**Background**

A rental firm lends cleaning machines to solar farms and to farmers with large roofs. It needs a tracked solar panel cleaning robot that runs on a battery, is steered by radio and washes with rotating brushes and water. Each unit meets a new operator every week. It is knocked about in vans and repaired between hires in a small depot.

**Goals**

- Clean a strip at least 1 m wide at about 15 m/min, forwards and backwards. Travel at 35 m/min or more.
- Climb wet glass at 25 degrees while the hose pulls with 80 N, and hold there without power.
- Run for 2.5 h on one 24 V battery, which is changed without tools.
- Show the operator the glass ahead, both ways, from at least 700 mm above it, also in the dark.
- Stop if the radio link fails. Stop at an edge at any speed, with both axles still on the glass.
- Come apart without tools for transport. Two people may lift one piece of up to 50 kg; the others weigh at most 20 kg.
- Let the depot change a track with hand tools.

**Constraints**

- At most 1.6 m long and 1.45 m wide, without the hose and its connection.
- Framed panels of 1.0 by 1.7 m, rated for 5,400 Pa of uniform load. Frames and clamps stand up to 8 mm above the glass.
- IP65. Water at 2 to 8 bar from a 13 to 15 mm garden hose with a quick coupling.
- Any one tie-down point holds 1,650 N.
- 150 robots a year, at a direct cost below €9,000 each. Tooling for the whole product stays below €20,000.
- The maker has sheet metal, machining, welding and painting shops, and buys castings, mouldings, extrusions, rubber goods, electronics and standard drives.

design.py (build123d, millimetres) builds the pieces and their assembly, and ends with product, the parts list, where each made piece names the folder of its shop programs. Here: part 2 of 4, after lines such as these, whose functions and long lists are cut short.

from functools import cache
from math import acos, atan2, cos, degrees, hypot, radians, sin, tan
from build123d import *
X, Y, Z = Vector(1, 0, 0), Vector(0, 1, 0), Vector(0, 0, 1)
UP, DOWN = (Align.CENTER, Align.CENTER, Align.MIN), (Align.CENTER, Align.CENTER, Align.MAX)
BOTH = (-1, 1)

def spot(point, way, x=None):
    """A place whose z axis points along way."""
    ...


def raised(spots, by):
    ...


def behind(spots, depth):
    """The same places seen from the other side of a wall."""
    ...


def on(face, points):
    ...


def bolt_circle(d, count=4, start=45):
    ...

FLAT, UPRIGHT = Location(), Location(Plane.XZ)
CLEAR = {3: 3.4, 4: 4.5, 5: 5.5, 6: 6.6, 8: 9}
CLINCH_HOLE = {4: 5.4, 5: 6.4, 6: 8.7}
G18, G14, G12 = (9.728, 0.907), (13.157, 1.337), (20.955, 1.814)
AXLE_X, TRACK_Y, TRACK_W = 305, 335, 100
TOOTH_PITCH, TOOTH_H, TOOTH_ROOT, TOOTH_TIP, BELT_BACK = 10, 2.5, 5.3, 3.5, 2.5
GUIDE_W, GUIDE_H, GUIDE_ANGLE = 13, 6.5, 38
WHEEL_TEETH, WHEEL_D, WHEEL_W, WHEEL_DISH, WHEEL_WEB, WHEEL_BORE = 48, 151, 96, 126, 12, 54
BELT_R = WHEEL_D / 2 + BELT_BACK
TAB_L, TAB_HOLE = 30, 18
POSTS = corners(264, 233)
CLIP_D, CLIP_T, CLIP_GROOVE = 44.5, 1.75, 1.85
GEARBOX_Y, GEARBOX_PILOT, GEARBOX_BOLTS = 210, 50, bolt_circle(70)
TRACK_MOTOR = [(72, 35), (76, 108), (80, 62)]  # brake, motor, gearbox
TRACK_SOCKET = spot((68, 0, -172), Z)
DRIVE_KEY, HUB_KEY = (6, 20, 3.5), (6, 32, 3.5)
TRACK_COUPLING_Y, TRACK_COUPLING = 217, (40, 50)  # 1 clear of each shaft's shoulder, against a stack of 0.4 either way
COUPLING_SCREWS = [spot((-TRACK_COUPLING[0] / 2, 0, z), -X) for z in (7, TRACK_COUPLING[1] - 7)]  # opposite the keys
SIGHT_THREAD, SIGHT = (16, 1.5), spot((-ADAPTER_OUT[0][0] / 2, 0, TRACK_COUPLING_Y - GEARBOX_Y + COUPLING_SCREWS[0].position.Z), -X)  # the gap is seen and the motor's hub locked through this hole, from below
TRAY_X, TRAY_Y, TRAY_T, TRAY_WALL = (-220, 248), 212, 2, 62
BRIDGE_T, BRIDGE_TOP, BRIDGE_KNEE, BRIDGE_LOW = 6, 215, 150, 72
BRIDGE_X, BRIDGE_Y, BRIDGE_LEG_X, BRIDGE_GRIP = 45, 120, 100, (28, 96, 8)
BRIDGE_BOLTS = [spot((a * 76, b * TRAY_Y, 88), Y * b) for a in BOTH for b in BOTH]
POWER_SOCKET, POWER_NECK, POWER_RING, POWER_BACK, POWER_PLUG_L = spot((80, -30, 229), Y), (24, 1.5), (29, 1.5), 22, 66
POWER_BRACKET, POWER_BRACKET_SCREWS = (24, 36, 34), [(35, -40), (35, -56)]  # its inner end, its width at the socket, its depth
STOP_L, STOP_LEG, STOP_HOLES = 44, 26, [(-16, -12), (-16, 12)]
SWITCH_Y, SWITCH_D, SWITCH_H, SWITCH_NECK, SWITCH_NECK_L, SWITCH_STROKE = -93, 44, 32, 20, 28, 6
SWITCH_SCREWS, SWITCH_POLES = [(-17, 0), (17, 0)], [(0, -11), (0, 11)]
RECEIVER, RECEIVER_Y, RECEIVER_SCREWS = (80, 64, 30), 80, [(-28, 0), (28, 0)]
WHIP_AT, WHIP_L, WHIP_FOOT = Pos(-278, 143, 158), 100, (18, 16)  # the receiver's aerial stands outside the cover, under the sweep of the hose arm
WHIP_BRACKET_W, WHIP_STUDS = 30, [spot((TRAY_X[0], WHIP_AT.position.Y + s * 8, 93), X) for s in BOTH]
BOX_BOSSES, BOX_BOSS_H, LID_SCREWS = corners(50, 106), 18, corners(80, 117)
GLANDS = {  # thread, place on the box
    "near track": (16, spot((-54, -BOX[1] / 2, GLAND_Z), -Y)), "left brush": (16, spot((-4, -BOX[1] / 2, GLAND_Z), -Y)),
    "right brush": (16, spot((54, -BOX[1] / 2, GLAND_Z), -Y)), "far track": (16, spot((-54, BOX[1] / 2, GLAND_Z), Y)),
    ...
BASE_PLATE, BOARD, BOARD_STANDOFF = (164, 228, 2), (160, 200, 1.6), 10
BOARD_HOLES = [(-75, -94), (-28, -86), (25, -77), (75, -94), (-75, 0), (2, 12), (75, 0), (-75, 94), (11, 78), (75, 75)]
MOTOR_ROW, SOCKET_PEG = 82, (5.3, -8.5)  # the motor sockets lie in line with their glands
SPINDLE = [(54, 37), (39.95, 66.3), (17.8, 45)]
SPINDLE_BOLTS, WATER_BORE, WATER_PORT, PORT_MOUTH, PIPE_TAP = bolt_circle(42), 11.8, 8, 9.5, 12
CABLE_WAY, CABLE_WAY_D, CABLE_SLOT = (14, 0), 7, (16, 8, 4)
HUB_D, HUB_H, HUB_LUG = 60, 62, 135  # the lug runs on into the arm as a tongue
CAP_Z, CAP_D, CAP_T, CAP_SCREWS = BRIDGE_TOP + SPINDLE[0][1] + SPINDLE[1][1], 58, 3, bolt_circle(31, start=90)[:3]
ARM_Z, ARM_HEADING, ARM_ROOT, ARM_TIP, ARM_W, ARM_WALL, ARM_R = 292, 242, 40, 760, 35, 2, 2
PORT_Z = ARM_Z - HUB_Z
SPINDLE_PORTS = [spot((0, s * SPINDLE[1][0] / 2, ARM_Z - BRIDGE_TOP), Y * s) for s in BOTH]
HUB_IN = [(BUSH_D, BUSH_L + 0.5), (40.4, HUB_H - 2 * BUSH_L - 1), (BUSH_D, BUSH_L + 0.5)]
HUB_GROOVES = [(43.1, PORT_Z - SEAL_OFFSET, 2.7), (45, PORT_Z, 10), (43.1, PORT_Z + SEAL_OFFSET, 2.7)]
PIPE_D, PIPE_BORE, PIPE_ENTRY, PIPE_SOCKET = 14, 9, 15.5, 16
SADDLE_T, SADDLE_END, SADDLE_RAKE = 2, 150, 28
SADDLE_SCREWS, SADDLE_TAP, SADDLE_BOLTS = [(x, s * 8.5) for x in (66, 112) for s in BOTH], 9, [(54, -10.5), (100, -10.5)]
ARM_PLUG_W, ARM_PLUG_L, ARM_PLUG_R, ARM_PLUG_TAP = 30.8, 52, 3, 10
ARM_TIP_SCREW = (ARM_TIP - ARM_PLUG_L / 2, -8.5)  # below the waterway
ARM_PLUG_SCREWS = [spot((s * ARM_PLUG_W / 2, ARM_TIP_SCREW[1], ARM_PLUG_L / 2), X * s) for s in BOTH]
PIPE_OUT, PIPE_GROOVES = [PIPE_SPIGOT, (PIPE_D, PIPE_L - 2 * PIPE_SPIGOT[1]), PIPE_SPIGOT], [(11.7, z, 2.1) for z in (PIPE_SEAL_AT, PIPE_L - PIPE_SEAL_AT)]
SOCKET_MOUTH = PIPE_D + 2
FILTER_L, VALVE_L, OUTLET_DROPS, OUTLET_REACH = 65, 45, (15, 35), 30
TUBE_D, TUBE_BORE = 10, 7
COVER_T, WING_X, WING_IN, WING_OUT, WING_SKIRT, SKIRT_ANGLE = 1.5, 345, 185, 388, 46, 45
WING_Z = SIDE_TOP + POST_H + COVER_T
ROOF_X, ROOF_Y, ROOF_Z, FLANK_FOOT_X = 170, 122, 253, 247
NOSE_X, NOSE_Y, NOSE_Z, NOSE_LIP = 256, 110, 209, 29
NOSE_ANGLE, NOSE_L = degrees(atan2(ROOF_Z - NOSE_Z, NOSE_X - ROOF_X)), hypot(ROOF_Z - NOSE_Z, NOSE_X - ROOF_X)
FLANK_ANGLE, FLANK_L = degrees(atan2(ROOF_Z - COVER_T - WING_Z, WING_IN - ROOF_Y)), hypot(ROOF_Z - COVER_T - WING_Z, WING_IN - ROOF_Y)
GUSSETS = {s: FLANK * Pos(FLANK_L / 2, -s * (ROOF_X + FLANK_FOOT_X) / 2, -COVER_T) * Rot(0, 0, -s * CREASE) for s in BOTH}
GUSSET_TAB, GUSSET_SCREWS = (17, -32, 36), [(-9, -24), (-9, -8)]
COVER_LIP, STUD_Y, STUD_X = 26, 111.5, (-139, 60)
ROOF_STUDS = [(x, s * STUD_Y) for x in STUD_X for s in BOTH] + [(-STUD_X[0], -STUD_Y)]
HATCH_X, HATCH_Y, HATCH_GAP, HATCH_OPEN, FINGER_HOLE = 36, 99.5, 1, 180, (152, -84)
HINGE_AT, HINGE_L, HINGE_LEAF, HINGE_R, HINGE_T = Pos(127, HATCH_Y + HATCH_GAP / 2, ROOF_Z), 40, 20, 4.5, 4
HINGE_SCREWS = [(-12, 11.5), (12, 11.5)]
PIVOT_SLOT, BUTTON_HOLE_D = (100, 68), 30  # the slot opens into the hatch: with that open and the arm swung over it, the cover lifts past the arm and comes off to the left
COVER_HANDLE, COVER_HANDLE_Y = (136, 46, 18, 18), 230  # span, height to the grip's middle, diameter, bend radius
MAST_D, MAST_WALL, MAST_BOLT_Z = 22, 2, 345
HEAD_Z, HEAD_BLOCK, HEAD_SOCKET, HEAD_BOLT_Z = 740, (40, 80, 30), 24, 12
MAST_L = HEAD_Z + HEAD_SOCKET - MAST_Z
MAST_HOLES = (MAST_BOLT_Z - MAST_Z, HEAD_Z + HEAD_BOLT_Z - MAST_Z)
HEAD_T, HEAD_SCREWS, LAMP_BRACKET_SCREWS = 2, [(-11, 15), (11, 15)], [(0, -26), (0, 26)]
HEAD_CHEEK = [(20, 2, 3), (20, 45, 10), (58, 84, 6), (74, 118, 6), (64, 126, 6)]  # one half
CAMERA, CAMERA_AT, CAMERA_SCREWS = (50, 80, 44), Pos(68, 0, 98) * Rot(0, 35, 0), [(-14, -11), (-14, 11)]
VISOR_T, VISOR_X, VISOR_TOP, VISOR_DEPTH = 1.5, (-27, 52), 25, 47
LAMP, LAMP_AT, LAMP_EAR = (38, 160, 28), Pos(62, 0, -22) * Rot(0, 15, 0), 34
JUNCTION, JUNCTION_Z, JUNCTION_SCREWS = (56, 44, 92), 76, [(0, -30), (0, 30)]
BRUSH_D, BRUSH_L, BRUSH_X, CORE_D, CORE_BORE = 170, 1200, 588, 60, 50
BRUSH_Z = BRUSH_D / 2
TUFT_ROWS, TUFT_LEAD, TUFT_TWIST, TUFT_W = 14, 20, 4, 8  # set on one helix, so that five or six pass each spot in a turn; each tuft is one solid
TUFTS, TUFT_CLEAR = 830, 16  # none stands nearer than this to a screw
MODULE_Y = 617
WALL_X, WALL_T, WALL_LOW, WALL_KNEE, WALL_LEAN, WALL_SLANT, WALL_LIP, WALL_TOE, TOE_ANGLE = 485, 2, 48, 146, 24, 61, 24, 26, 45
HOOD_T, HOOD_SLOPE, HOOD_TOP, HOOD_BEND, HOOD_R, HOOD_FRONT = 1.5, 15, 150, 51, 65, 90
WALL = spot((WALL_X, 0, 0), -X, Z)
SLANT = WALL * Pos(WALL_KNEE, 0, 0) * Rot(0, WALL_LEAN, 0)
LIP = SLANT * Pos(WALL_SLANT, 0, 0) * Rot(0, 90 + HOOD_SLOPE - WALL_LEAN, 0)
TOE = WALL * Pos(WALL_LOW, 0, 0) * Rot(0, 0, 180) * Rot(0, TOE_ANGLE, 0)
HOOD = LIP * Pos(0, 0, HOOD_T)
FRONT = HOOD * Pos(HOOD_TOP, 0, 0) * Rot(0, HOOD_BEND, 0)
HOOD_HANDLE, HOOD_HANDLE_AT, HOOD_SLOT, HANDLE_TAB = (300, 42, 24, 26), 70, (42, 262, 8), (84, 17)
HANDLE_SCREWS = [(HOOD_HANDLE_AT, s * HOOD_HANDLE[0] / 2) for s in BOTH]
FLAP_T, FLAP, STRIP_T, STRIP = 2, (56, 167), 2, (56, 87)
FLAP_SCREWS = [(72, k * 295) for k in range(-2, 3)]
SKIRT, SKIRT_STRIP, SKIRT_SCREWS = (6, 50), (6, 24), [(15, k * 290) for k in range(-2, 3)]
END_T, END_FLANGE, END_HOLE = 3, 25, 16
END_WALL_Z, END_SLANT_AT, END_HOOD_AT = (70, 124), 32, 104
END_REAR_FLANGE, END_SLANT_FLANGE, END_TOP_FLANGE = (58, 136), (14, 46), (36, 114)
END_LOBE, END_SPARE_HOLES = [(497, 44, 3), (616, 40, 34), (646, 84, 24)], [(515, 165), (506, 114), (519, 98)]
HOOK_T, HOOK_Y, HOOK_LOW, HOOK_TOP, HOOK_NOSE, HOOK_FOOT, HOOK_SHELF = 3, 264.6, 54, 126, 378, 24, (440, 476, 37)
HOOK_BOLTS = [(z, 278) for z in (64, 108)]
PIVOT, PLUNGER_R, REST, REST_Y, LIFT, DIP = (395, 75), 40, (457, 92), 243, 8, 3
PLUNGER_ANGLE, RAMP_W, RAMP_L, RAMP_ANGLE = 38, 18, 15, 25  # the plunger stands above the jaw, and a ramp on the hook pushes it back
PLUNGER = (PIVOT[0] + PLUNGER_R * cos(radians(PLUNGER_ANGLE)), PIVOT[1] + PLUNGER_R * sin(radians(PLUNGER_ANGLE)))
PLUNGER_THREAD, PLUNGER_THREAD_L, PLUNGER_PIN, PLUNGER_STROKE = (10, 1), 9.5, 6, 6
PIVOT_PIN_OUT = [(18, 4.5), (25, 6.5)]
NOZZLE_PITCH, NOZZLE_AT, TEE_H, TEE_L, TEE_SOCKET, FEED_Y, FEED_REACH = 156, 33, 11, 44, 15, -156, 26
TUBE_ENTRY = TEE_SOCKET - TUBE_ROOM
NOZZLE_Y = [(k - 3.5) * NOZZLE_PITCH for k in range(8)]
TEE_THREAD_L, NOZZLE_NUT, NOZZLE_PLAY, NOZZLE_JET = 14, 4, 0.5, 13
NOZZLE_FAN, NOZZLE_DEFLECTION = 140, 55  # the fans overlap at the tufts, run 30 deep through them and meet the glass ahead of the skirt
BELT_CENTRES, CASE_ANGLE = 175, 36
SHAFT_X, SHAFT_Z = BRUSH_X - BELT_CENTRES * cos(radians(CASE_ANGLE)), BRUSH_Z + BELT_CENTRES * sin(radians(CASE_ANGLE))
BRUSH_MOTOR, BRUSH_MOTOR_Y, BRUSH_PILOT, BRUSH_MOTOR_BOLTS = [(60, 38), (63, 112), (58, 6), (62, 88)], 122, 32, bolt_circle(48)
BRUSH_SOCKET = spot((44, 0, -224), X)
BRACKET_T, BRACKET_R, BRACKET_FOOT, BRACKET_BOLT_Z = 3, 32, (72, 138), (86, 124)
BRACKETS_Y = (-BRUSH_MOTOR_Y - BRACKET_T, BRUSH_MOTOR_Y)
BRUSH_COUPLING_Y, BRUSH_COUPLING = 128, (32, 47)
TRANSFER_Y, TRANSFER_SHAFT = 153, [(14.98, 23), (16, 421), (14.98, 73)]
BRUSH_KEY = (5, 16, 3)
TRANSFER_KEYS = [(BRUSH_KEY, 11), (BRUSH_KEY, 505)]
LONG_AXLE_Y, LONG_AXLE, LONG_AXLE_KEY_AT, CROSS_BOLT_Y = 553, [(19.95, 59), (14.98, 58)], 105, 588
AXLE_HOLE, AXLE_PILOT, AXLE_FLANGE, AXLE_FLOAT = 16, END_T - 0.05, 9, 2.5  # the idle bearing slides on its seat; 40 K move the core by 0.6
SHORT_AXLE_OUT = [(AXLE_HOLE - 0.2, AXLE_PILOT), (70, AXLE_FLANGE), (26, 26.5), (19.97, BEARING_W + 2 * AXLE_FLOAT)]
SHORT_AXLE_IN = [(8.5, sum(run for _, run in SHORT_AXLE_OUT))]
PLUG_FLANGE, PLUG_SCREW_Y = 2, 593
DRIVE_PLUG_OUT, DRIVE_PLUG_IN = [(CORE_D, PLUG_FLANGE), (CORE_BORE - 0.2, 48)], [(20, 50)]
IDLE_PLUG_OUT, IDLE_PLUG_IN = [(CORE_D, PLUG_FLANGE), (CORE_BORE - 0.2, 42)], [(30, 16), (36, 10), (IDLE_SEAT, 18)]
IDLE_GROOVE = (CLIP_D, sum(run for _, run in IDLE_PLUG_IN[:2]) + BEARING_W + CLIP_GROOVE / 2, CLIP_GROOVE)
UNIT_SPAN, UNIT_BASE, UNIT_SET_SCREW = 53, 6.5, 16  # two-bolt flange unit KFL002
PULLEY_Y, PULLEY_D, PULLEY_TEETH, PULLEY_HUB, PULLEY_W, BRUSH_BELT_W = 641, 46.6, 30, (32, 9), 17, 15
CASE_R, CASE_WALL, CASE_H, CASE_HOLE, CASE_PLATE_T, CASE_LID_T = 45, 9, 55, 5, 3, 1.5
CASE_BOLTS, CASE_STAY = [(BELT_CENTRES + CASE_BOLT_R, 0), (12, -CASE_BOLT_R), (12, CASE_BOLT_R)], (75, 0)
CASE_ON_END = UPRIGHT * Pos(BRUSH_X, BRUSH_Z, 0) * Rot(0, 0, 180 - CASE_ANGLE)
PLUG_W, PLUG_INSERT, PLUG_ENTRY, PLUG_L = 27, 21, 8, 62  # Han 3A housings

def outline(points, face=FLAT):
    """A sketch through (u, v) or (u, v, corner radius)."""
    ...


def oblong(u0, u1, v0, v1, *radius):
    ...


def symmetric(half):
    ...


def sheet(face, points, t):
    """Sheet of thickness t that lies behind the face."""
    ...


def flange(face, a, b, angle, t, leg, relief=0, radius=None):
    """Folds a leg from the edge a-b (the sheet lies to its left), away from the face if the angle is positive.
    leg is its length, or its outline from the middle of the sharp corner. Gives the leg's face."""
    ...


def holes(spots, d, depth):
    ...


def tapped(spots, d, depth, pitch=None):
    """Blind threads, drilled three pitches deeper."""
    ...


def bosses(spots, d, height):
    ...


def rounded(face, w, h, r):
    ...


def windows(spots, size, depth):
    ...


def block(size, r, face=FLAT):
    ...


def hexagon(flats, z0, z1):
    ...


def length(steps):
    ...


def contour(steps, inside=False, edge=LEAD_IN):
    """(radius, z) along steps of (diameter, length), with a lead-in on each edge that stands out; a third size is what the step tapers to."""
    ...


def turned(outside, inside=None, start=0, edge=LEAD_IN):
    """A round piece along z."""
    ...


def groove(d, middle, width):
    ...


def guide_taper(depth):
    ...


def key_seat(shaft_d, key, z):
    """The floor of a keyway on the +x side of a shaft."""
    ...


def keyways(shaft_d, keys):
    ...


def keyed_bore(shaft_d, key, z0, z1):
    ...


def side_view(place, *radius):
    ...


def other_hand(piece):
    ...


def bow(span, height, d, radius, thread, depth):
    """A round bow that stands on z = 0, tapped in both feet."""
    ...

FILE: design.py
def make_battery_stop():
    foot = Pos(0, 0, TRAY_T)
    with BuildPart() as stop:
        sheet(foot, [(-STOP_LEG, -STOP_L / 2, 3), (-TRAY_T, -STOP_L / 2), (-TRAY_T, STOP_L / 2), (-STOP_LEG, STOP_L / 2, 3)], TRAY_T)
        flange(foot, (-TRAY_T, -STOP_L / 2), (-TRAY_T, STOP_L / 2), -90, TRAY_T, STOP_LEG)
        holes(on(foot, STOP_HOLES), CLEAR[5], TRAY_T)
    return stop.part


def make_bridge():
    run, fall = TRAY_Y - TRAY_T - BRIDGE_Y, BRIDGE_TOP - BRIDGE_KNEE
    angle, slope_l = degrees(atan2(fall, run)), hypot(fall, run)
    with BuildPart() as bridge:
        sheet(FLAT, oblong(-BRIDGE_X, BRIDGE_X, -BRIDGE_Y, BRIDGE_Y), BRIDGE_T)
        for s in BOTH:
            half = [(12, BRIDGE_X), (slope_l - 14, BRIDGE_LEG_X), (slope_l, BRIDGE_LEG_X)]
            slope = flange(FLAT, (s * BRIDGE_X, s * BRIDGE_Y), (-s * BRIDGE_X, s * BRIDGE_Y), angle, BRIDGE_T, [(u, -v) for u, v in half] + half[::-1])
            flange(slope, (slope_l, -BRIDGE_LEG_X), (slope_l, BRIDGE_LEG_X), 90 - angle, BRIDGE_T, BRIDGE_KNEE - BRIDGE_LOW)
            windows(on(slope, [(0.64 * slope_l, 0)]), BRIDGE_GRIP, BRIDGE_T)
        holes([Pos(0, 0, -BRIDGE_TOP) * s for s in raised(BRIDGE_BOLTS, -TRAY_T)], CLINCH_HOLE[6], BRIDGE_T)
        holes([FLAT], 18, BRIDGE_T)  # for the filter's neck
        windows([Pos(CABLE_WAY[0] - 4, 0, 0)], CABLE_SLOT, BRIDGE_T)
        holes(on(FLAT, SPINDLE_BOLTS), CLEAR[6], BRIDGE_T)
        holes([Pos(0, SWITCH_Y, 0)], SWITCH_NECK + 0.5, BRIDGE_T)
        holes(on(Pos(0, SWITCH_Y, 0), SWITCH_SCREWS) + on(Pos(0, RECEIVER_Y, 0), RECEIVER_SCREWS) + on(FLAT, POWER_BRACKET_SCREWS), CLEAR[4], BRIDGE_T)
    return bridge.part


def make_socket_bracket():
    top, (x, y, z), (root, width, depth) = Pos(0, 0, BRIDGE_TOP - BRIDGE_T), POWER_SOCKET.position, POWER_BRACKET
    x0, x1, fold = x - width / 2, x + width / 2, y - TRAY_T
    with BuildPart() as bracket:
        sheet(top, [(root, y - depth, 4), (x1, y - depth, 10), (x1, fold - TRAY_T), (root, fold - TRAY_T, 4)], TRAY_T)
        flange(top, (x1, fold), (x0, fold), -90, TRAY_T, z - top.position.Z + width / 2)
        holes([POWER_SOCKET], POWER_NECK[0] + 0.3, TRAY_T)
        holes(on(top, POWER_BRACKET_SCREWS), CLEAR[4], TRAY_T)
    return bracket.part


def make_aerial_bracket():
    half, reach = WHIP_BRACKET_W / 2, TRAY_X[0] + 2 * TRAY_T - WHIP_AT.position.X
    with BuildPart() as bracket:
        sheet(WHIP_AT, [(-11, -half, 8), (reach, -half), (reach, half), (-11, half, 8)], TRAY_T)
        flange(WHIP_AT, (reach, -half), (reach, half), 90, TRAY_T, WHIP_AT.position.Z - WHIP_STUDS[0].position.Z + 8)
        holes([WHIP_AT], 8.4, TRAY_T)
        holes(raised(WHIP_STUDS, 2 * TRAY_T), CLEAR[4], TRAY_T)
    return bracket.part


def make_base_plate():
    with BuildPart() as plate:
        Box(*BASE_PLATE, align=UP)
        chamfer(plate.edges().filter_by(Axis.Z), 13)
        holes(on(Pos(0, 0, BASE_PLATE[2]), BOX_BOSSES), CLEAR[5], BASE_PLATE[2])
        holes(on(Pos(0, 0, BASE_PLATE[2]), BOARD_HOLES), 4.2, BASE_PLATE[2])
    return plate.part


def make_control_board():
    with BuildPart() as board:
        Box(*BOARD, align=UP)
        holes(on(Pos(0, 0, BOARD[2]), BOARD_HOLES), 3.2, BOARD[2])
        for x, y, _ in (place.position for d, place in GLANDS.values() if d == 16):
            holes(on(Pos(x, 0, BOARD[2]) * Rot(0, 0, 180 * (y > 0)) * Pos(0, -MOTOR_ROW, 0), [SOCKET_PEG]), 1.8, BOARD[2])
    return board.part


# Swivel and hose arm

def make_swivel_spindle():
    foot, shoulder, port = Rot(180, 0, 0), Pos(0, 0, CAP_Z - BRIDGE_TOP), ARM_Z - BRIDGE_TOP
    with BuildPart() as spindle:
        turned(SPINDLE)
        holes([foot], WATER_BORE, port + 5)
        holes([foot], G14[0], PIPE_TAP)  # G1/4
        with Locations(*SPINDLE_PORTS):
            CounterSinkHole(WATER_PORT / 2, PORT_MOUTH / 2, SPINDLE[1][0] / 2, 90)
        holes(on(shoulder, [CABLE_WAY]), CABLE_WAY_D, CAP_Z - BRIDGE_TOP)
        holes([spot((0, -MAST_D / 2, MAST_BOLT_Z - BRIDGE_TOP), -Y)], CLEAR[5], MAST_D)
        tapped(on(foot, SPINDLE_BOLTS), 6, 12)
        tapped(on(shoulder, CAP_SCREWS), 4, 9)
    return spindle.part


def pipe_socket(mouth):
    """Reamed, with a lead-in for the O-ring."""
    r, point = PIPE_D / 2, 0.3 * PIPE_D
    section = [(0, 0), (SOCKET_MOUTH / 2, 0), (r, r - SOCKET_MOUTH / 2), (r, -PIPE_SOCKET), (0, -PIPE_SOCKET - point)]
    revolve(outline(section, mouth * UPRIGHT), Axis(mouth), mode=Mode.SUBTRACT)

def make_swivel_hub():
    with BuildPart() as hub:
        Cylinder(HUB_D / 2, HUB_H, align=UP)
        with BuildSketch(Plane.XY.offset(PORT_Z - ARM_PLUG_W / 2)) as keyhole:
            Circle(HUB_D / 2)
            Rectangle(HUB_LUG, ARM_PLUG_W, align=(Align.MIN, Align.CENTER))
            fillet(keyhole.vertices().filter_by_position(Axis.X, 10, HUB_D / 2), 18)
        extrude(amount=HUB_H - PORT_Z + ARM_PLUG_W / 2)
        tongue = Pos(0, 0, PORT_Z + ARM_PLUG_W / 2)
        extrude(outline(oblong(ARM_ROOT, HUB_LUG, -ARM_W / 2, ARM_W / 2), tongue), amount=HUB_H, dir=Z, mode=Mode.SUBTRACT)
        revolve(outline([(0, 0), *contour(HUB_IN, True), (0, HUB_H)], UPRIGHT), Axis.Z, mode=Mode.SUBTRACT)
        for size in HUB_GROOVES:
            groove(*size)
        port = spot((HUB_LUG, 0, PORT_Z), X)
        pipe_socket(port)
        holes([port], PIPE_BORE, HUB_LUG)
        tapped(on(tongue, SADDLE_SCREWS), 5, SADDLE_TAP)
        holes(on(UPRIGHT * Pos(0, PORT_Z, ARM_PLUG_W / 2), SADDLE_BOLTS), CLEAR[5], ARM_PLUG_W)
    return hub.part


def make_swivel_cap():
    with BuildPart() as cap:
        Cylinder(CAP_D / 2, CAP_T, align=UP)
        Hole(SPINDLE[2][0] / 2 + 0.2)
        windows([Pos(CABLE_WAY[0] - 4, 0, CAP_T)], CABLE_SLOT, CAP_T)
        holes(on(Pos(0, 0, CAP_T), CAP_SCREWS), CLEAR[4], CAP_T)
    return cap.part


def make_arm_saddle():
    half, run, drop = ARM_W / 2 + SADDLE_T, (SADDLE_END - ARM_ROOT) / 2, ARM_W + SADDLE_T
    top, side = Pos(0, 0, half), [(drop, -run, 3), (drop, run - SADDLE_RAKE, 3)]
    with BuildPart() as saddle:
        sheet(top, oblong(ARM_ROOT, SADDLE_END, -half, half), SADDLE_T)
        flange(top, (ARM_ROOT, -half), (SADDLE_END, -half), 90, SADDLE_T, side)
        flange(top, (SADDLE_END, half), (ARM_ROOT, half), 90, SADDLE_T, [(u, -v, r) for u, v, r in reversed(side)])
        holes(on(top, SADDLE_SCREWS), CLEAR[5], SADDLE_T)
        holes(on(UPRIGHT * Pos(0, 0, half), SADDLE_BOLTS), CLEAR[5], 2 * half)
    return saddle.part


def make_hose_arm():
    with BuildPart() as arm:
        with BuildSketch(Plane.YZ.offset(ARM_ROOT)):
            RectangleRounded(ARM_W, ARM_W, ARM_R)
            Rectangle(ARM_W - 2 * ARM_WALL, ARM_W - 2 * ARM_WALL, mode=Mode.SUBTRACT)
        extrude(amount=ARM_TIP - ARM_ROOT)
        holes(on(UPRIGHT * Pos(0, 0, ARM_W / 2), SADDLE_BOLTS + [ARM_TIP_SCREW]), CLEAR[5], ARM_W)
        holes(on(Pos(0, 0, ARM_W / 2), SADDLE_SCREWS), CLEAR[5], ARM_WALL)
    return arm.part


def make_arm_pipe():
    with BuildPart() as pipe:
        turned(PIPE_OUT)
        Hole(PIPE_BORE / 2)
        for d, middle, width in PIPE_GROOVES:
            revolve(outline(oblong(d / 2, PIPE_D, middle - width / 2, middle + width / 2), UPRIGHT), Axis.Z, mode=Mode.SUBTRACT)
    return pipe.part


def make_arm_plug():
    tip = [Pos(0, 0, ARM_PLUG_L)]
    with BuildPart() as plug:
        block((ARM_PLUG_W, ARM_PLUG_W, ARM_PLUG_L), ARM_PLUG_R)
        holes(tip, WATER_PORT, ARM_PLUG_L)
        tapped(tip, G12[0], PIPE_TAP + 1, G12[1])  # G1/2
        pipe_socket(Rot(180, 0, 0))
        tapped(ARM_PLUG_SCREWS, 5, ARM_PLUG_TAP)
    return plug.part


# Cover

def make_track_cover():
    wing = Pos(0, 0, WING_Z)
    with BuildPart() as cover:
        sheet(wing, oblong(-WING_X, WING_X, -WING_OUT, -WING_IN), COVER_T)
        flange(wing, (WING_X, -WING_OUT), (WING_X, -WING_IN), SKIRT_ANGLE, COVER_T, WING_SKIRT)
        flange(wing, (-WING_X, -WING_IN), (-WING_X, -WING_OUT), SKIRT_ANGLE, COVER_T, WING_SKIRT)
        crest = FLANK_L - 2 * COVER_T * tan(radians(FLANK_ANGLE / 2))
        flank = flange(wing, (FLANK_FOOT_X, -WING_IN), (-FLANK_FOOT_X, -WING_IN), -FLANK_ANGLE, COVER_T, [(crest, -ROOF_X), (crest, ROOF_X)], relief=2)
        flange(flank, (FLANK_L, 4 - ROOF_X), (FLANK_L, ROOF_X - 4), FLANK_ANGLE, COVER_T, COVER_LIP)
        holes(on(wing, [p for p in POSTS if p[1] < 0] + symmetric([(COVER_HANDLE[0] / 2, -COVER_HANDLE_Y)])), CLEAR[6], COVER_T)
        hinge = [(s.position.X, -s.position.Y) for s in on(HINGE_AT, HINGE_SCREWS)]
        holes(on(Pos(0, 0, ROOF_Z - COVER_T), symmetric([(STUD_X[1], -STUD_Y)] + hinge)), CLEAR[4], COVER_T)
        holes([Pos(0, SWITCH_Y, ROOF_Z)], BUTTON_HOLE_D, 3 * COVER_T)
        holes([GUSSETS[s] * Pos(u, s * v, COVER_T) for s in BOTH for u, v in GUSSET_SCREWS], CLEAR[4], COVER_T)
    return cover.part


@cache
def make_gusset_right():
    corner = (GUSSETS[1].inverse() * Pos(NOSE_X - 1, -NOSE_Y - 1.5, NOSE_Z - 3)).position
    depth, v0, v1 = GUSSET_TAB
    half, middle = hypot(FLANK_L, FLANK_FOOT_X - ROOF_X) / 2, (v0 + v1) / 2
    with BuildPart() as gusset:
        sheet(FLAT, [(-depth, v0, 3), (0, v0), (0, v1), (-depth, v1, 3)], COVER_T)
        leg = [(3, 4 - half - middle), (hypot(corner.X, corner.Z), corner.Y - middle, 1), (9, v1 - middle)]
        flange(FLAT, (0, v0), (0, v1), degrees(atan2(-corner.Z, corner.X)), COVER_T, leg)
        holes(on(FLAT, GUSSET_SCREWS), CLEAR[4], COVER_T)
    return gusset.part


def make_gusset_left():
    return other_hand(make_gusset_right())


def make_roof():
    edge = HATCH_Y + HATCH_GAP
    strip = (ROOF_Y + edge) / 2
    with BuildPart() as roof:
        sheet(FLAT, oblong(-ROOF_X, ROOF_X, -ROOF_Y, ROOF_Y), COVER_T)
        windows([Pos(HATCH_X - HATCH_GAP + ROOF_X, 0, 0)], (2 * ROOF_X, 2 * edge, 4), COVER_T)
        windows([Pos(12, 0, 0)], (*PIVOT_SLOT, 24), COVER_T)
        nose = flange(FLAT, (-ROOF_X, ROOF_Y), (-ROOF_X, -ROOF_Y), NOSE_ANGLE, COVER_T, [(NOSE_L - 4, -NOSE_Y), (NOSE_L, -NOSE_Y), (NOSE_L, NOSE_Y), (NOSE_L - 4, NOSE_Y)])
        flange(nose, (NOSE_L, -NOSE_Y), (NOSE_L, NOSE_Y), 90 - NOSE_ANGLE, COVER_T, NOSE_LIP)
        flange(FLAT, (ROOF_X, edge), (ROOF_X, ROOF_Y), NOSE_ANGLE, COVER_T, [(NOSE_L, edge - strip, 1), (NOSE_L, NOSE_Y - strip, 1)])
        flange(FLAT, (ROOF_X, -ROOF_Y), (ROOF_X, -edge), NOSE_ANGLE, COVER_T, [(NOSE_L, strip - NOSE_Y, 1), (NOSE_L, strip - edge, 1)])
        holes([Pos(0, SWITCH_Y, 0)], BUTTON_HOLE_D, COVER_T)
        holes(on(FLAT, ROOF_STUDS), 4, COVER_T)
        holes(on(Pos(0, 0, -ROOF_Z) * HINGE_AT, HINGE_SCREWS), CLEAR[4], COVER_T)
    return roof.part


def make_battery_hatch():
    with BuildPart() as hatch:
        sheet(FLAT, [(HATCH_X, -HATCH_Y, 3), (ROOF_X, -HATCH_Y), (ROOF_X, HATCH_Y), (HATCH_X, HATCH_Y, 3)], COVER_T)
        nose = flange(FLAT, (ROOF_X, -HATCH_Y), (ROOF_X, HATCH_Y), NOSE_ANGLE, COVER_T, [(NOSE_L, -HATCH_Y), (NOSE_L, HATCH_Y)])
        flange(nose, (NOSE_L, -HATCH_Y), (NOSE_L, HATCH_Y), 90 - NOSE_ANGLE, COVER_T, [(NOSE_LIP, 11 - HATCH_Y, 3), (NOSE_LIP, HATCH_Y - 11, 3)])
        holes(on(FLAT, [FINGER_HOLE]), 18, COVER_T)
        holes(on(Pos(0, 0, -ROOF_Z) * HINGE_AT * Rot(0, 0, 180), HINGE_SCREWS), CLEAR[4], COVER_T)
    return hatch.part


# Mast

def make_mast():
    with BuildPart() as mast:
        Cylinder(MAST_D / 2, MAST_L, align=UP)
        Hole(MAST_D / 2 - MAST_WALL)
        holes([spot((0, MAST_D / 2, MAST_HOLES[0]), Y), spot((MAST_D / 2, 0, MAST_HOLES[1]), X)], CLEAR[5], MAST_D)
    return mast.part


def make_head_block():
    with BuildPart() as head:
        block(HEAD_BLOCK, 3)
        holes([Rot(180, 0, 0)], MAST_D + 0.2, HEAD_SOCKET)
        tapped(on(Rot(180, 0, 0), LAMP_BRACKET_SCREWS), 5, 12)
        holes([spot((HEAD_BLOCK[0] / 2, 0, HEAD_BOLT_Z), X)], CLEAR[5], HEAD_BLOCK[0])
        tapped([spot((x, s * HEAD_BLOCK[1] / 2, z), Y * s) for s in BOTH for x, z in HEAD_SCREWS], 5, 12)
    return head.part


def make_head_cheek():
    camera_screws = [side_view(CAMERA_AT * Pos(x, 0, z)) for x, z in CAMERA_SCREWS]
    with BuildPart() as cheek:
        sheet(FLAT, symmetric(HEAD_CHEEK), HEAD_T)
        holes(on(FLAT, HEAD_SCREWS), CLEAR[5], HEAD_T)
        holes(on(FLAT, symmetric(camera_screws)) + on(Pos(0, JUNCTION_Z, 0), JUNCTION_SCREWS), CLEAR[4], HEAD_T)
    return cheek.part


def make_visor():
    top, half, (x0, x1) = Pos(0, 0, VISOR_TOP), HEAD_BLOCK[1] / 2 + HEAD_T + VISOR_T, VISOR_X
    run = (x1 - x0) / 2
    side = [(VISOR_DEPTH, -run, 6), (VISOR_DEPTH, -8, 10), (12, run, 3)]
    with BuildPart() as visor:
        sheet(top, oblong(x0, x1, -half, half), VISOR_T)
        flange(top, (x0, -half), (x1, -half), 90, VISOR_T, side)
        flange(top, (x1, half), (x0, half), 90, VISOR_T, [(u, -v, r) for u, v, r in reversed(side)])
        holes([spot((x, s * half, z), Y * s) for s in BOTH for x, z in CAMERA_SCREWS], CLEAR[4], VISOR_T)
    return visor.part


def make_lamp_bracket():
    x, z, half = LAMP_AT.position.X, LAMP_AT.position.Z, LAMP[1] / 2 + HEAD_T
    x0, x1, waist = x - LAMP[0] / 2, x + LAMP[0] / 2, HEAD_BLOCK[1] / 2
    ear = [(LAMP_EAR, -12, 8), (LAMP_EAR, 12, 8)]
    with BuildPart() as bracket:
        sheet(FLAT, symmetric([(x0, -waist, 5), (x0, -half), (x1, -half), (x1, half), (x0, half), (x0, waist, 5)]), HEAD_T)
        for face in (FLAT, Rot(0, 0, 180)):
            flange(face, (x0, -half), (x1, -half), 90, HEAD_T, ear)
            flange(face, (x1, half), (x0, half), 90, HEAD_T, ear)
        holes([spot((a * x, b * half, z), Y * b) for a in BOTH for b in BOTH] + on(FLAT, LAMP_BRACKET_SCREWS), CLEAR[5], HEAD_T)
        holes([FLAT], MAST_D + 1, HEAD_T)
    return bracket.part


# Brush modules

def wall_screws(y):
    return on(WALL, [(z, y) for z in END_WALL_Z]) + on(SLANT, [(END_SLANT_AT, y)])


def wall_nuts():
    """Where the rear wall has M6 nuts: for the hooks, and for the motor brackets."""
    return (on(WALL, [(z, s * y) for s in BOTH for z, y in HOOK_BOLTS]), on(WALL, [(z, y + TAB_HOLE) for y in BRACKETS_Y for z in BRACKET_BOLT_Z]))


def make_rear_wall():
    y, (tab_l, tab_half) = MODULE_Y, HANDLE_TAB
    tabs = [p for _, v in HANDLE_SCREWS for p in ((WALL_LIP, v - 3 * tab_half, 5), (tab_l, v - tab_half + 4, 8), (tab_l, v + tab_half - 4, 8), (WALL_LIP, v + 3 * tab_half, 5))]
    with BuildPart() as wall:
        sheet(WALL, oblong(WALL_LOW, WALL_KNEE, -y, y), WALL_T)
        flange(WALL, (WALL_KNEE, -y), (WALL_KNEE, y), WALL_LEAN, WALL_T, [(WALL_SLANT, -y), (WALL_SLANT, y)])
        flange(SLANT, (WALL_SLANT, -y), (WALL_SLANT, y), 90 + HOOD_SLOPE - WALL_LEAN, WALL_T, [(WALL_LIP, -y), *tabs, (WALL_LIP, y)])
        flange(WALL, (WALL_LOW, y), (WALL_LOW, -y), TOE_ANGLE, WALL_T, WALL_TOE)
        holes(sum(wall_nuts(), []), CLINCH_HOLE[6], WALL_T)
        holes(wall_screws(END_HOLE - y) + wall_screws(y - END_HOLE), CLEAR[5], WALL_T)
        holes(on(SLANT, [(NOZZLE_AT, v) for v in NOZZLE_Y]), 10, WALL_T)
        holes(on(LIP, HANDLE_SCREWS), CLEAR[6], WALL_T)
        holes(on(TOE, SKIRT_SCREWS), CLINCH_HOLE[5], WALL_T)
    return wall.part


def make_hood():
    with BuildPart() as hood:
        sheet(HOOD, oblong(0, HOOD_TOP, -MODULE_Y, MODULE_Y), HOOD_T)
        flange(HOOD, (HOOD_TOP, -MODULE_Y), (HOOD_TOP, MODULE_Y), HOOD_BEND, HOOD_T, HOOD_FRONT, radius=HOOD_R)
        windows(on(HOOD, [(HOOD_HANDLE_AT, 0)]), HOOD_SLOT, HOOD_T)
        holes(on(HOOD, HANDLE_SCREWS), CLEAR[6], HOOD_T)
        holes(on(HOOD, [(END_HOOD_AT, s * (MODULE_Y - END_HOLE)) for s in BOTH]), CLEAR[5], HOOD_T)
        holes(on(FRONT, FLAP_SCREWS), CLINCH_HOLE[5], HOOD_T)
    return hood.part


def long_strip(span, t, screws):
    with BuildPart() as strip:
        extrude(outline(oblong(*span, -MODULE_Y, MODULE_Y, 2)), amount=t, dir=Z)
        holes(on(Pos(0, 0, t), screws), CLEAR[5], t)
    return strip.part


def make_splash_flap():
    return long_strip(FLAP, FLAP_T, FLAP_SCREWS)


def make_clamp_strip():
    return long_strip(STRIP, STRIP_T, FLAP_SCREWS)


def make_rear_skirt():
    return long_strip(SKIRT, FLAP_T, SKIRT_SCREWS)


def make_skirt_strip():
    return long_strip(SKIRT_STRIP, STRIP_T, SKIRT_SCREWS)


def end_plate_nuts():
    """The M6 nuts of the drive end: two for the bearing, one for the belt case."""
    return on(UPRIGHT, [(BRUSH_X, BRUSH_Z + s * UNIT_SPAN / 2) for s in BOTH]) + on(CASE_ON_END, [CASE_STAY])


@cache
def make_end_plate_right():
    rear, play = WALL_X + WALL_T, 0.5
    under_lip = -WALL_T - play
    profile = [(rear + play, 52), *END_LOBE, side_view(FRONT * Pos(HOOD_FRONT - 2, 0, -HOOD_T - play), 2), side_view(LIP * Pos(HOOD_TOP - 1, 0, -play), HOOD_R - play),
               side_view(LIP * Pos(WALL_LIP + 2, 0, -play)), side_view(LIP * Pos(WALL_LIP + 2, 0, under_lip)), side_view(LIP * Pos(2.2, 0, under_lip), 3), (rear + play, WALL_KNEE - play)]
    with BuildPart() as plate:
        sheet(UPRIGHT, profile, END_T)
        flange(UPRIGHT, (rear, END_REAR_FLANGE[1]), (rear, END_REAR_FLANGE[0]), 90, END_T, END_FLANGE, relief=END_T)
        flange(UPRIGHT, *[side_view(SLANT * Pos(u, 0, -WALL_T)) for u in reversed(END_SLANT_FLANGE)], 90, END_T, END_FLANGE, relief=END_T)
        flange(UPRIGHT, *[side_view(LIP * Pos(u, 0, 0)) for u in reversed(END_TOP_FLANGE)], 90, END_T, END_FLANGE, relief=END_T)
        holes(raised(wall_screws(END_HOLE), -WALL_T) + on(LIP, [(END_HOOD_AT, END_HOLE)]), CLINCH_HOLE[5], END_T)
        holes([CASE_ON_END], AXLE_HOLE, END_T)
        holes(on(UPRIGHT, END_SPARE_HOLES), CLEAR[5], END_T)
        holes(end_plate_nuts(), CLINCH_HOLE[6], END_T)
        holes(on(CASE_ON_END, CASE_BOLTS[1:]), CLINCH_HOLE[4], END_T)
    return plate.part


def make_end_plate_left():
    return other_hand(make_end_plate_right())


@cache
def make_hook_right():
    heel, (x0, x1, reach), pivot = WALL_X - HOOK_T, HOOK_SHELF, UPRIGHT * Pos(*PIVOT, 0)
    half, jaw = (x1 - x0) / 2, PIVOT_PIN_OUT[0][0] + 0.3
    with BuildPart() as hook:
        sheet(UPRIGHT, [(HOOK_NOSE, HOOK_LOW, 5), (heel - HOOK_T, HOOK_LOW), (heel - HOOK_T, HOOK_TOP - 2 * HOOK_T), (x0 - 8, HOOK_TOP - 2 * HOOK_T), (HOOK_NOSE, 114, 5)], HOOK_T)
        ramp = HOOK_NOSE - HOOK_T * tan(radians(RAMP_ANGLE / 2))
        flange(UPRIGHT, (ramp, PLUNGER[1] + RAMP_W / 2), (ramp, PLUNGER[1] - RAMP_W / 2), -RAMP_ANGLE, HOOK_T, RAMP_L)
        flange(UPRIGHT, (heel, HOOK_LOW), (heel, HOOK_TOP - 8), -90, HOOK_T, HOOK_FOOT)
        flange(UPRIGHT, (x1, HOOK_TOP), (x0, HOOK_TOP), 90, HOOK_T, [(reach, -half, 5), (reach, half, 8)])
        windows(on(pivot, [(-20, 0)]), (40 + jaw, jaw, jaw), HOOK_T)
        mouth = HOOK_NOSE - PIVOT[0]
        extrude(outline([(mouth, -jaw / 2 - 3), (mouth + jaw / 2 + 3, 0), (mouth, jaw / 2 + 3)], pivot), amount=HOOK_T, dir=Y, mode=Mode.SUBTRACT)
        with BuildSketch(Plane(pivot)):
            with BuildLine(mode=Mode.PRIVATE):
                travel = CenterArc((0, 0), PLUNGER_R, PLUNGER_ANGLE + 0.2 - LIFT, LIFT + DIP - 0.4)
            SlotArc(travel, PLUNGER_PIN + 0.3)
        extrude(amount=-HOOK_T, mode=Mode.SUBTRACT)
        holes(raised(on(WALL, [(z, HOOK_Y - y) for z, y in HOOK_BOLTS]), HOOK_T), CLEAR[6], HOOK_T)
        holes([Pos(REST[0], HOOK_Y - REST_Y, HOOK_TOP)], CLINCH_HOLE[6], HOOK_T)
    return hook.part


def make_hook_left():
    return other_hand(make_hook_right())


def make_motor_bracket():
    (low, high), root, axis = BRACKET_FOOT, WALL_X - 2 * BRACKET_T, UPRIGHT * Pos(SHAFT_X, SHAFT_Z, 0)
    with BuildPart() as bracket:
        sheet(UPRIGHT, [(root, low), (root, SHAFT_Z + BRACKET_R, 30), (SHAFT_X - BRACKET_R, SHAFT_Z + BRACKET_R, 30), (SHAFT_X - BRACKET_R, SHAFT_Z - 14, 30), (root - 12, low)], BRACKET_T)
        flange(UPRIGHT, (WALL_X, low), (WALL_X, high), 90, BRACKET_T, TAB_L)
        holes([axis], BRUSH_PILOT + 0.3, BRACKET_T)
        holes(on(axis, BRUSH_MOTOR_BOLTS), CLEAR[5], BRACKET_T)
        holes(raised(on(WALL, [(z, TAB_HOLE) for z in BRACKET_BOLT_Z]), BRACKET_T), CLEAR[6], BRACKET_T)
    return bracket.part


def make_transfer_shaft():
    with BuildPart() as shaft:
        turned(TRANSFER_SHAFT)
        keyways(15, TRANSFER_KEYS)
    return shaft.part


def make_long_axle():
    with BuildPart() as axle:
        turned(LONG_AXLE)
        keyways(15, [(BRUSH_KEY, LONG_AXLE_KEY_AT)])
        holes([spot((CORE_D / 2, 0, CROSS_BOLT_Y - LONG_AXLE_Y), X)], 8.2, CORE_D)
    return axle.part


def make_short_axle():
    with BuildPart() as axle:
        turned(SHORT_AXLE_OUT, SHORT_AXLE_IN)
        holes(behind(on(Pos(0, 0, AXLE_PILOT), bolt_circle(UNIT_SPAN, 2, 0)), 0), 8, AXLE_FLANGE)
    return axle.part


def make_drive_plug():
    with BuildPart() as plug:
        turned(DRIVE_PLUG_OUT, DRIVE_PLUG_IN)
        holes([spot((CORE_D / 2, 0, BRUSH_L / 2 + PLUG_FLANGE - CROSS_BOLT_Y), X)], 8.2, CORE_D)
    return plug.part


def make_idle_plug():
    with BuildPart() as plug:
        turned(IDLE_PLUG_OUT, IDLE_PLUG_IN)
        groove(*IDLE_GROOVE)
        holes([spot((-CORE_D / 2, 0, BRUSH_L / 2 + PLUG_FLANGE - PLUG_SCREW_Y), -X)], 4, CORE_D / 2)
    return plug.part


def case_shape(radius):
    return rounded(Pos(BELT_CENTRES / 2, 0, 0), BELT_CENTRES + 2 * radius, 2 * radius, radius)


def make_case_plate():
    top = Pos(0, 0, CASE_PLATE_T)
    with BuildPart() as plate:
        extrude(case_shape(CASE_R), amount=CASE_PLATE_T)
        holes(on(top, [(0, 0), (BELT_CENTRES, 0)]), 21, CASE_PLATE_T)
        holes(on(top, bolt_circle(UNIT_SPAN, 2, 90 + CASE_ANGLE) + [CASE_STAY]), CLEAR[6], CASE_PLATE_T)
        windows(on(top, [(BELT_CENTRES, s * UNIT_SPAN / 2) for s in BOTH]), (CLEAR[6] + 4, CLEAR[6], CLEAR[6]), CASE_PLATE_T)  # the belt is tensioned here
        holes(on(top, CASE_BOLTS), CLEAR[4], CASE_PLATE_T)
    return plate.part


def make_belt_case():
    with BuildPart() as case:
        extrude(case_shape(CASE_R), amount=CASE_H)
        extrude(case_shape(CASE_R - CASE_WALL), amount=CASE_H, mode=Mode.SUBTRACT)
        holes(on(Pos(0, 0, CASE_H), CASE_BOLTS), CASE_HOLE, CASE_H)
    return case.part


def make_case_lid():
    with BuildPart() as lid:
        extrude(case_shape(CASE_R), amount=CASE_LID_T)
        holes(on(Pos(0, 0, CASE_LID_T), CASE_BOLTS), CLEAR[4], CASE_LID_T)
    return lid.part


def tube(d, bore, run):
    with BuildPart() as piece:
        Cylinder(d / 2, run, align=UP)
        Hole(bore / 2)
    return piece.part


def make_spray_tube():
    return tube(TUBE_D, TUBE_BORE, NOZZLE_PITCH - TEE_L + 2 * TUBE_ENTRY)


def make_feed_tube():
    return tube(TUBE_D, TUBE_BORE, NOZZLE_PITCH / 2 - TEE_L + 2 * TUBE_ENTRY)


# Standard parts

SCREW_HEADS = {  # diameter, height, key
    "Cap": {3: (5.5, 3, 2.5), 4: (7, 4, 3), 5: (8.5, 5, 4), 6: (10, 6, 5), 8: (13, 8, 6)},
    "Button": {3: (5.7, 1.65, 2), 4: (7.6, 2.2, 2.5), 5: (9.5, 2.75, 3), 6: (10.5, 3.3, 4), 8: (14, 4.4, 5)},
}
SUNK_HEAD = 2.24  # diameters across
SCREW_STANDARDS = {"Cap": "ISO4762", "Button": "ISO7380", "Countersunk": "ISO10642"}
LOCK_NUTS = {4: (7, 3.2, 5), 5: (8, 4.7, 6.2), 6: (10, 5.2, 7), 8: (13, 6.8, 9.2)}  # flats, hexagon, height
CLINCH_NUTS = {4: (7.9, 2), 5: (8.7, 2), 6: (11, 4)}


def make_screw(kind, d, run):
    head_d, head_h, key = SCREW_HEADS[kind][d]
    with BuildPart() as screw:
        with BuildSketch(Plane.XZ):
            with BuildLine():
                rim = (head_d / 2, head_h * (0.9 if kind == "Cap" else 0.15))
                crown = (head_d * 0.45 if kind == "Cap" else key * 0.6, head_h if kind == "Cap" else head_h * 0.95)
                Polyline(crown, (0, crown[1]), (0, -run), (d / 2 - 0.5, -run), (d / 2, 0.5 - run), (d / 2, 0), (head_d / 2, 0), rim)
                if kind == "Cap":
                    Line(rim, crown)
                else:
                    RadiusArc(rim, crown, -0.6 * head_d)
            make_face()
        revolve(axis=Axis.Z)
        with BuildSketch(Plane.XY.offset(0.45 * head_h)):
            RegularPolygon(key / 2, 6, major_radius=False)
        extrude(amount=head_h, mode=Mode.SUBTRACT)
    return screw.part


def make_countersunk_screw(d, run):
    rim = SUNK_HEAD * d / 2
    with BuildPart() as screw:
        revolve(outline([(0, 0), (0, -run), (d / 2 - 0.4, -run), (d / 2, 0.4 - run), (d / 2, d / 2 - rim), (rim, 0)], UPRIGHT), Axis.Z)
        with BuildSketch():
            RegularPolygon(SCREW_HEADS["Button"][d][2] / 2, 6, major_radius=False)
        extrude(amount=-0.4 * d, mode=Mode.SUBTRACT)
    return screw.part


def make_nut(d, flats, high, collar=0):
    with BuildPart() as nut:
        hexagon(flats, 0, high)
        if collar:
            Cylinder(0.45 * flats, collar, align=UP)
        Hole(d / 2)
    return nut.part


def make_lock_nut(d):
    return make_nut(d, *LOCK_NUTS[d])


def make_clinch_nut(d):
    with BuildPart() as nut:
        turned([(CLINCH_HOLE[d], 0.9), CLINCH_NUTS[d]], start=-0.9, edge=0)
        Hole(d / 2)
    return nut.part


def make_stud():
    with BuildPart() as stud:
        Cylinder(2, 10, align=UP)
    return stud.part


def make_set_screw(d, run):
    with BuildPart() as screw:
        turned([(d, run)], start=-run)
    return screw.part


def make_key(size):
    with BuildPart() as key:
        block((size[1], size[0], size[0]), size[0])
    return key.part


def make_circlip():
    with BuildPart() as clip:
        Cylinder(CLIP_D / 2, CLIP_T, align=UP)
        holes([Pos(0.6, 0, CLIP_T)], 37.5, CLIP_T)
        windows([Pos(CLIP_D / 2, 0, CLIP_T)], (14, 10, 1), CLIP_T)
    return clip.part


GLAND_SIZES = {12: (15, 16.7, 22, 6.6), 16: (19, 21.2, 25, 10)}  # flats, dome, length, bore

GLAND_NUT_FLATS = {12: 17, 16: 22}


def make_gland(d):
    flats, dome, run, bore = GLAND_SIZES[d]
    with BuildPart() as gland:
        turned([(d, 8), (d - 1, 5.5), (dome, run - 5.5)], start=-8, edge=1)
        hexagon(flats, 0, 3.5)
        Hole(bore / 2)
    return gland.part


def make_gland_nut(d):
    return make_nut(d, GLAND_NUT_FLATS[d], 5)


def make_standoff(flats, high):
    with BuildPart() as post:
        hexagon(flats, 0, high)
        Cylinder(3, 10, align=DOWN)
        holes([Pos(0, 0, high)], 6, 16)
    return post.part


def make_cover_knob():
    with BuildPart() as knob:
        turned([(6, 12), (12, 13), (20, 7)], start=-12)
    return knob.part


def make_star_knob(run, head):
    with BuildPart() as knob:
        turned([(6, run), *head], start=-run)
        holes(on(Pos(0, 0, length(head)), bolt_circle(34, 6)), 10, head[-1][1])
    return knob.part


def make_plunger_body():
    with BuildPart() as body:
        turned([(11, 22), (PLUNGER_THREAD[0], PLUNGER_THREAD_L)], start=-22)
        hexagon(13, -6, 0)
        Hole(PLUNGER_PIN / 2 + 0.02)
    return body.part


def make_plunger_pin():
    with BuildPart() as pin:
        turned([(23, 7), (14, 12), (PLUNGER_PIN, 22 + PLUNGER_THREAD_L + PLUNGER_STROKE)], start=-41, edge=0.8)
    return pin.part


def make_cover_handle():
    return bow(*COVER_HANDLE, 6, 12)


def make_hood_handle():
    return bow(*HOOD_HANDLE, 6, 14)


def hinge_leaf(knuckles):
    with BuildPart() as leaf:
        block((HINGE_L, HINGE_LEAF - HINGE_R - 0.5, HINGE_T), 2, Pos(0, (HINGE_LEAF + HINGE_R + 0.5) / 2, 0))
        for x, run in knuckles:
            bosses([spot((x, 0, HINGE_R), X)], 2 * HINGE_R - 0.4, run)
            with Locations((x, 0, 1)):
                Box(run, 2 * HINGE_R, HINGE_T - 1, align=Align.MIN)
        with Locations(*on(Pos(0, 0, HINGE_T), HINGE_SCREWS)):
            CounterSinkHole(CLEAR[4] / 2, SUNK_HEAD * 4 / 2, HINGE_T, 90)
    return leaf.part


def make_hinge_fixed_leaf():
    with BuildPart() as leaf:
        add(hinge_leaf([(-HINGE_L / 2, 10), (HINGE_L / 2 - 10, 10)]))
        bosses([spot((-HINGE_L / 2, 0, HINGE_R), X)], 4, HINGE_L)
    return leaf.part


def make_hinge_moving_leaf():
    with BuildPart() as leaf:
        add(hinge_leaf([(10 - HINGE_L / 2, HINGE_L - 20)]))
        holes([spot((HINGE_L / 2, 0, HINGE_R), X)], 4, HINGE_L)
    return leaf.part


# Bought units of the drives

def make_track_belt():
    inner, straight = WHEEL_D / 2, round(2 * AXLE_X / TOOTH_PITCH)
    half = [Pos(k * TOOTH_PITCH - AXLE_X, inner) for k in range(straight)]
    half += [Pos(AXLE_X, 0) * Rot(0, 0, -360 * k / WHEEL_TEETH) * Pos(0, inner) for k in range(WHEEL_TEETH // 2)]
    with BuildPart() as belt:
        with BuildSketch():
            SlotCenterToCenter(2 * AXLE_X, 2 * BELT_R)
            SlotCenterToCenter(2 * AXLE_X, WHEEL_D, mode=Mode.SUBTRACT)
            with Locations(*[Rot(0, 0, turn) * place for turn in (0, 180) for place in half]):
                Polygon((-TOOTH_TIP / 2, -TOOTH_H), (TOOTH_TIP / 2, -TOOTH_H), (TOOTH_ROOT / 2, 0.1), (-TOOTH_ROOT / 2, 0.1), align=None)
        extrude(amount=TRACK_W / 2, both=True)
        guide = symmetric([(GUIDE_W / 2 - guide_taper(GUIDE_H), inner - GUIDE_H), (GUIDE_W / 2 + guide_taper(1), inner + 1)])
        for s in BOTH:
            section = outline(guide, spot((s * AXLE_X, 0, 0), -X * s, Z))
            extrude(section, amount=2 * AXLE_X, dir=-X * s)
            revolve(section, Axis((s * AXLE_X, 0, 0), -Z), 180)
    return belt.part


def plug_socket(mouth, depth):
    """A bulkhead housing with its locking lever."""
    block((PLUG_W, PLUG_W, -depth), 3, mouth)
    windows([mouth], (PLUG_INSERT, PLUG_INSERT, 2), PLUG_ENTRY)
    with Locations(*on(mouth, [(0, s * (PLUG_W + 1) / 2) for s in BOTH])):
        Box(12, 1.5, 16, align=DOWN)


def make_track_gearmotor():
    with BuildPart() as motor:
        turned(TRACK_MOTOR + [(GEARBOX_PILOT - 0.05, 3)], start=-length(TRACK_MOTOR), edge=1)
        plug_socket(TRACK_SOCKET, 28)
        block((40, 22, 18), 3, TRACK_SOCKET * Pos(-24, 0, -28))
        holes([Pos(0, 0, 3)], 25.05, 33)
        holes(on(FLAT, GEARBOX_BOLTS), 6, 12)
    return motor.part


def output_shaft(steps, key, key_at):
    with BuildPart() as shaft:
        turned(steps, start=-30)
        block((key[1], key[0], key[0]), key[0], key_seat(steps[-1][0], key, key_at))
    return shaft.part


def make_track_motor_shaft():
    return output_shaft([(25, 36), (20, 22)], DRIVE_KEY, 16.5)


def shaft_coupling(size, bore, key, depth):
    d, run = size
    with BuildPart() as coupling:
        turned([(d, run / 2 - 5), (d - 2, 10), (d, run / 2 - 5)])
        keyed_bore(bore, key, 0, depth)
        keyed_bore(bore, key, run - depth, run)
    return coupling.part


def make_track_coupling():
    with BuildPart() as coupling:
        add(shaft_coupling(TRACK_COUPLING, 20, DRIVE_KEY, 22.5))
        holes(COUPLING_SCREWS, 6, TRACK_COUPLING[0] / 2)
    return coupling.part


def make_blanking_plug():
    with BuildPart() as plug:
        turned([(SIGHT_THREAD[0], 8), (20, 3)], start=-8)
        windows([Pos(0, 0, 3)], (12, 1.6, 0.5), 2)
    return plug.part


def make_brush_gearmotor():
    with BuildPart() as motor:
        turned(BRUSH_MOTOR + [(BRUSH_PILOT, 4)], start=-length(BRUSH_MOTOR), edge=1)
        plug_socket(BRUSH_SOCKET, 22)
        holes([Pos(0, 0, 4)], 17.05, 34)
        holes(on(FLAT, BRUSH_MOTOR_BOLTS) + behind(on(FLAT, BRUSH_MOTOR_BOLTS), length(BRUSH_MOTOR)), 5, 11)
    return motor.part


def make_brush_motor_shaft():
    return output_shaft([(17, 36), (15, 22)], BRUSH_KEY, 17)


def make_brush_coupling():
    return shaft_coupling(BRUSH_COUPLING, 15, BRUSH_KEY, 22)


def make_motor_plug():
    with BuildPart() as plug:
        block((PLUG_INSERT, PLUG_INSERT, -PLUG_ENTRY), 2)
        block((PLUG_W, PLUG_W, 34), 4)
        hexagon(22, 34, 44)
        turned([(20, PLUG_L - 44)], start=44, edge=2)
        bosses([spot((0, -PLUG_W / 2 - 3, 8), Y)], 4, PLUG_W + 6)
    return plug.part


def make_flange_unit():
    with BuildPart() as housing:
        tip = UNIT_SPAN / 2 + 13
        extrude(outline([(tip, 0, 7), (0, 24, 20), (-tip, 0, 7), (0, -24, 20)]), amount=UNIT_BASE, dir=Z)
        Cylinder(19, 12.5, align=UP)
        Hole(23.05 / 2)
        holes(on(Pos(0, 0, UNIT_BASE), bolt_circle(UNIT_SPAN, 2, 0)), CLEAR[6], UNIT_BASE)
    return housing.part


def make_flange_unit_ring():
    with BuildPart() as ring:
        turned([(23, 18.5)], [(15, 18.5)], start=1, edge=0)
        holes([spot((12, 0, UNIT_SET_SCREW), X)], 4, 6)
    return ring.part


def make_pulley():
    with BuildPart() as pulley:
        turned([PULLEY_HUB, (52, 1), (PULLEY_D, PULLEY_W), (52, 1)], edge=0)
        holes(on(Pos(0, 0, PULLEY_HUB[1] + 1 + PULLEY_W), bolt_circle(PULLEY_D - 1.2, PULLEY_TEETH, 0)), 3.2, PULLEY_W)
        keyed_bore(15, BRUSH_KEY, 0, PULLEY_HUB[1] + PULLEY_W + 2)
        holes([spot((0, PULLEY_HUB[0] / 2, PULLEY_HUB[1] / 2), Y)], 5, PULLEY_HUB[0] / 2)
    return pulley.part


def make_brush_belt():
    with BuildPart() as belt:  # its teeth are left off
        extrude(case_shape(PULLEY_D / 2 + 1.8), amount=BRUSH_BELT_W)
        extrude(case_shape(PULLEY_D / 2), amount=BRUSH_BELT_W, mode=Mode.SUBTRACT)
    return belt.part


@cache
def make_roller_brush():
    root, half, step = CORE_D / 2 - 1, TUFT_W / 2, TUFT_LEAD / TUFT_ROWS
    tip = (BRUSH_D ** 2 / 4 - (half + 1) ** 2) ** 0.5
    bolt, screw = [spot((s * CORE_D / 2, 0, CROSS_BOLT_Y), X * s) for s in BOTH], [spot((-CORE_D / 2, 0, -PLUG_SCREW_Y), -X)]
    helix = [Pos(0, 0, (k - (TUFTS - 1) / 2) * step) * Rot(0, 0, k * (360 + TUFT_TWIST) / TUFT_ROWS) for k in range(TUFTS)]
    with BuildPart() as tuft:
        extrude(outline([(root, -2), (tip, -half - 1), (tip, half + 1), (root, 2)]), amount=half, both=True)
    with BuildPart() as brush:
        Cylinder(CORE_D / 2, BRUSH_L)
        holes(bolt, 8.2, CORE_D / 2)
        holes(screw, CLEAR[4], CORE_D / 2)
        with Locations(*[place for place in helix if all(((place * Pos(root, 0, 0)).position - s.position).length > TUFT_CLEAR for s in bolt + screw)]):
            add(tuft.part, clean=False)
        Hole(CORE_BORE / 2)
    return brush.part


# Bought water fittings

def push_in(sides, reach=TEE_L / 2, at=FLAT):
    """Sockets for the 10 mm tube, from a common middle."""
    for way in sides:
        mouth = at * spot(way * reach, way)
        bosses(raised([mouth], -reach - 7), 15, reach + 4)
        bosses(raised([mouth], -3), 17, 3)
    for way in sides:
        holes([at * spot(way * reach, way)], TUBE_D - 0.09, TEE_SOCKET)
        holes([at * spot(way * reach, way)], TUBE_BORE, reach + 4)


def nozzle_holder(sides):
    with BuildPart() as holder:
        turned([(G18[0], TEE_THREAD_L), (11, TEE_H)], start=-TEE_THREAD_L, edge=0)  # G1/8
        hexagon(14, 0, 3)
        push_in(sides, at=Pos(0, 0, TEE_H))
        holes([Pos(0, 0, TEE_H)], 4, TEE_H + TEE_THREAD_L)
    return holder.part


def make_nozzle_tee():
    return nozzle_holder([Y, -Y])


def make_nozzle_elbow():
    return nozzle_holder([Y])


def make_feed_tee():
    with BuildPart() as tee:
        turned([(14, FEED_REACH - 3), (17, 3)], edge=0)
        push_in([Y, -Y])
        holes([Pos(0, 0, FEED_REACH)], TUBE_BORE - 1, FEED_REACH)
    return tee.part


def make_nozzle():
    with BuildPart() as nozzle:
        hexagon(14, 0, 10.5)
        turned([(10, 11)], start=9, edge=1)
        holes([Rot(180, 0, 0)], G18[0], 9)
        holes([Rot(180, 0, 0)], 0.8, NOZZLE_JET - 1)
        notch = [(1, NOZZLE_JET - 2), *[(u, NOZZLE_JET - u / tan(radians(NOZZLE_DEFLECTION))) for u in (1, -6)], (-6, NOZZLE_JET - 2)]
        extrude(outline(notch, UPRIGHT), amount=6, both=True, mode=Mode.SUBTRACT)
    return nozzle.part


def make_water_filter():
    with BuildPart() as strainer:
        turned([(G14[0], 9), (30, FILTER_L - 28), (16, 28), (G14[0], 9)], start=-FILTER_L - 9)
        for d, reach in ((18, 27), (13, 33)):  # the cap through which the screen comes out
            bosses([spot((0, 0, 12 - FILTER_L), X)], d, reach)
        Hole(WATER_PORT / 2)
    return strainer.part


def make_water_valve():
    with BuildPart() as valve:
        block((30, 30, -VALVE_L), 4)
        bosses([spot((0, 0, -VALVE_L / 2), X)], 14, 55)
        block((30, 28, 32), 4, spot((18, 0, -VALVE_L / 2), X))
        holes([FLAT, *behind([FLAT], VALVE_L)], G14[0], 11)
        Hole(WATER_PORT / 2)
    return valve.part


def make_twin_outlet():
    mouths = [spot((0, -OUTLET_REACH, -drop), -Y) for drop in OUTLET_DROPS]
    with BuildPart() as outlet:
        turned([(20, 45), (G14[0], 9)], start=-45)
        bosses(raised(mouths, -OUTLET_REACH), 16, OUTLET_REACH)
        holes(mouths, TUBE_BORE, OUTLET_REACH)
        holes([Pos(0, 0, 9)], WATER_PORT, 49)
    return outlet.part


def make_hose_nipple():
    with BuildPart() as nipple:  # G1/2 to the garden quick coupling
        turned([(G12[0], 10), (19, 14), (13, 4), (16, 16)], start=-10)
        hexagon(24, 0, 8)
        Hole(PIPE_BORE / 2)
    return nipple.part


def make_hose_coupling():
    with BuildPart() as coupling:
        turned([(28, 8), (35, 26), (27, 6), (33, 18)], [(16, 19), (PIPE_BORE, 24), (19, 15)], edge=1)
    return coupling.part
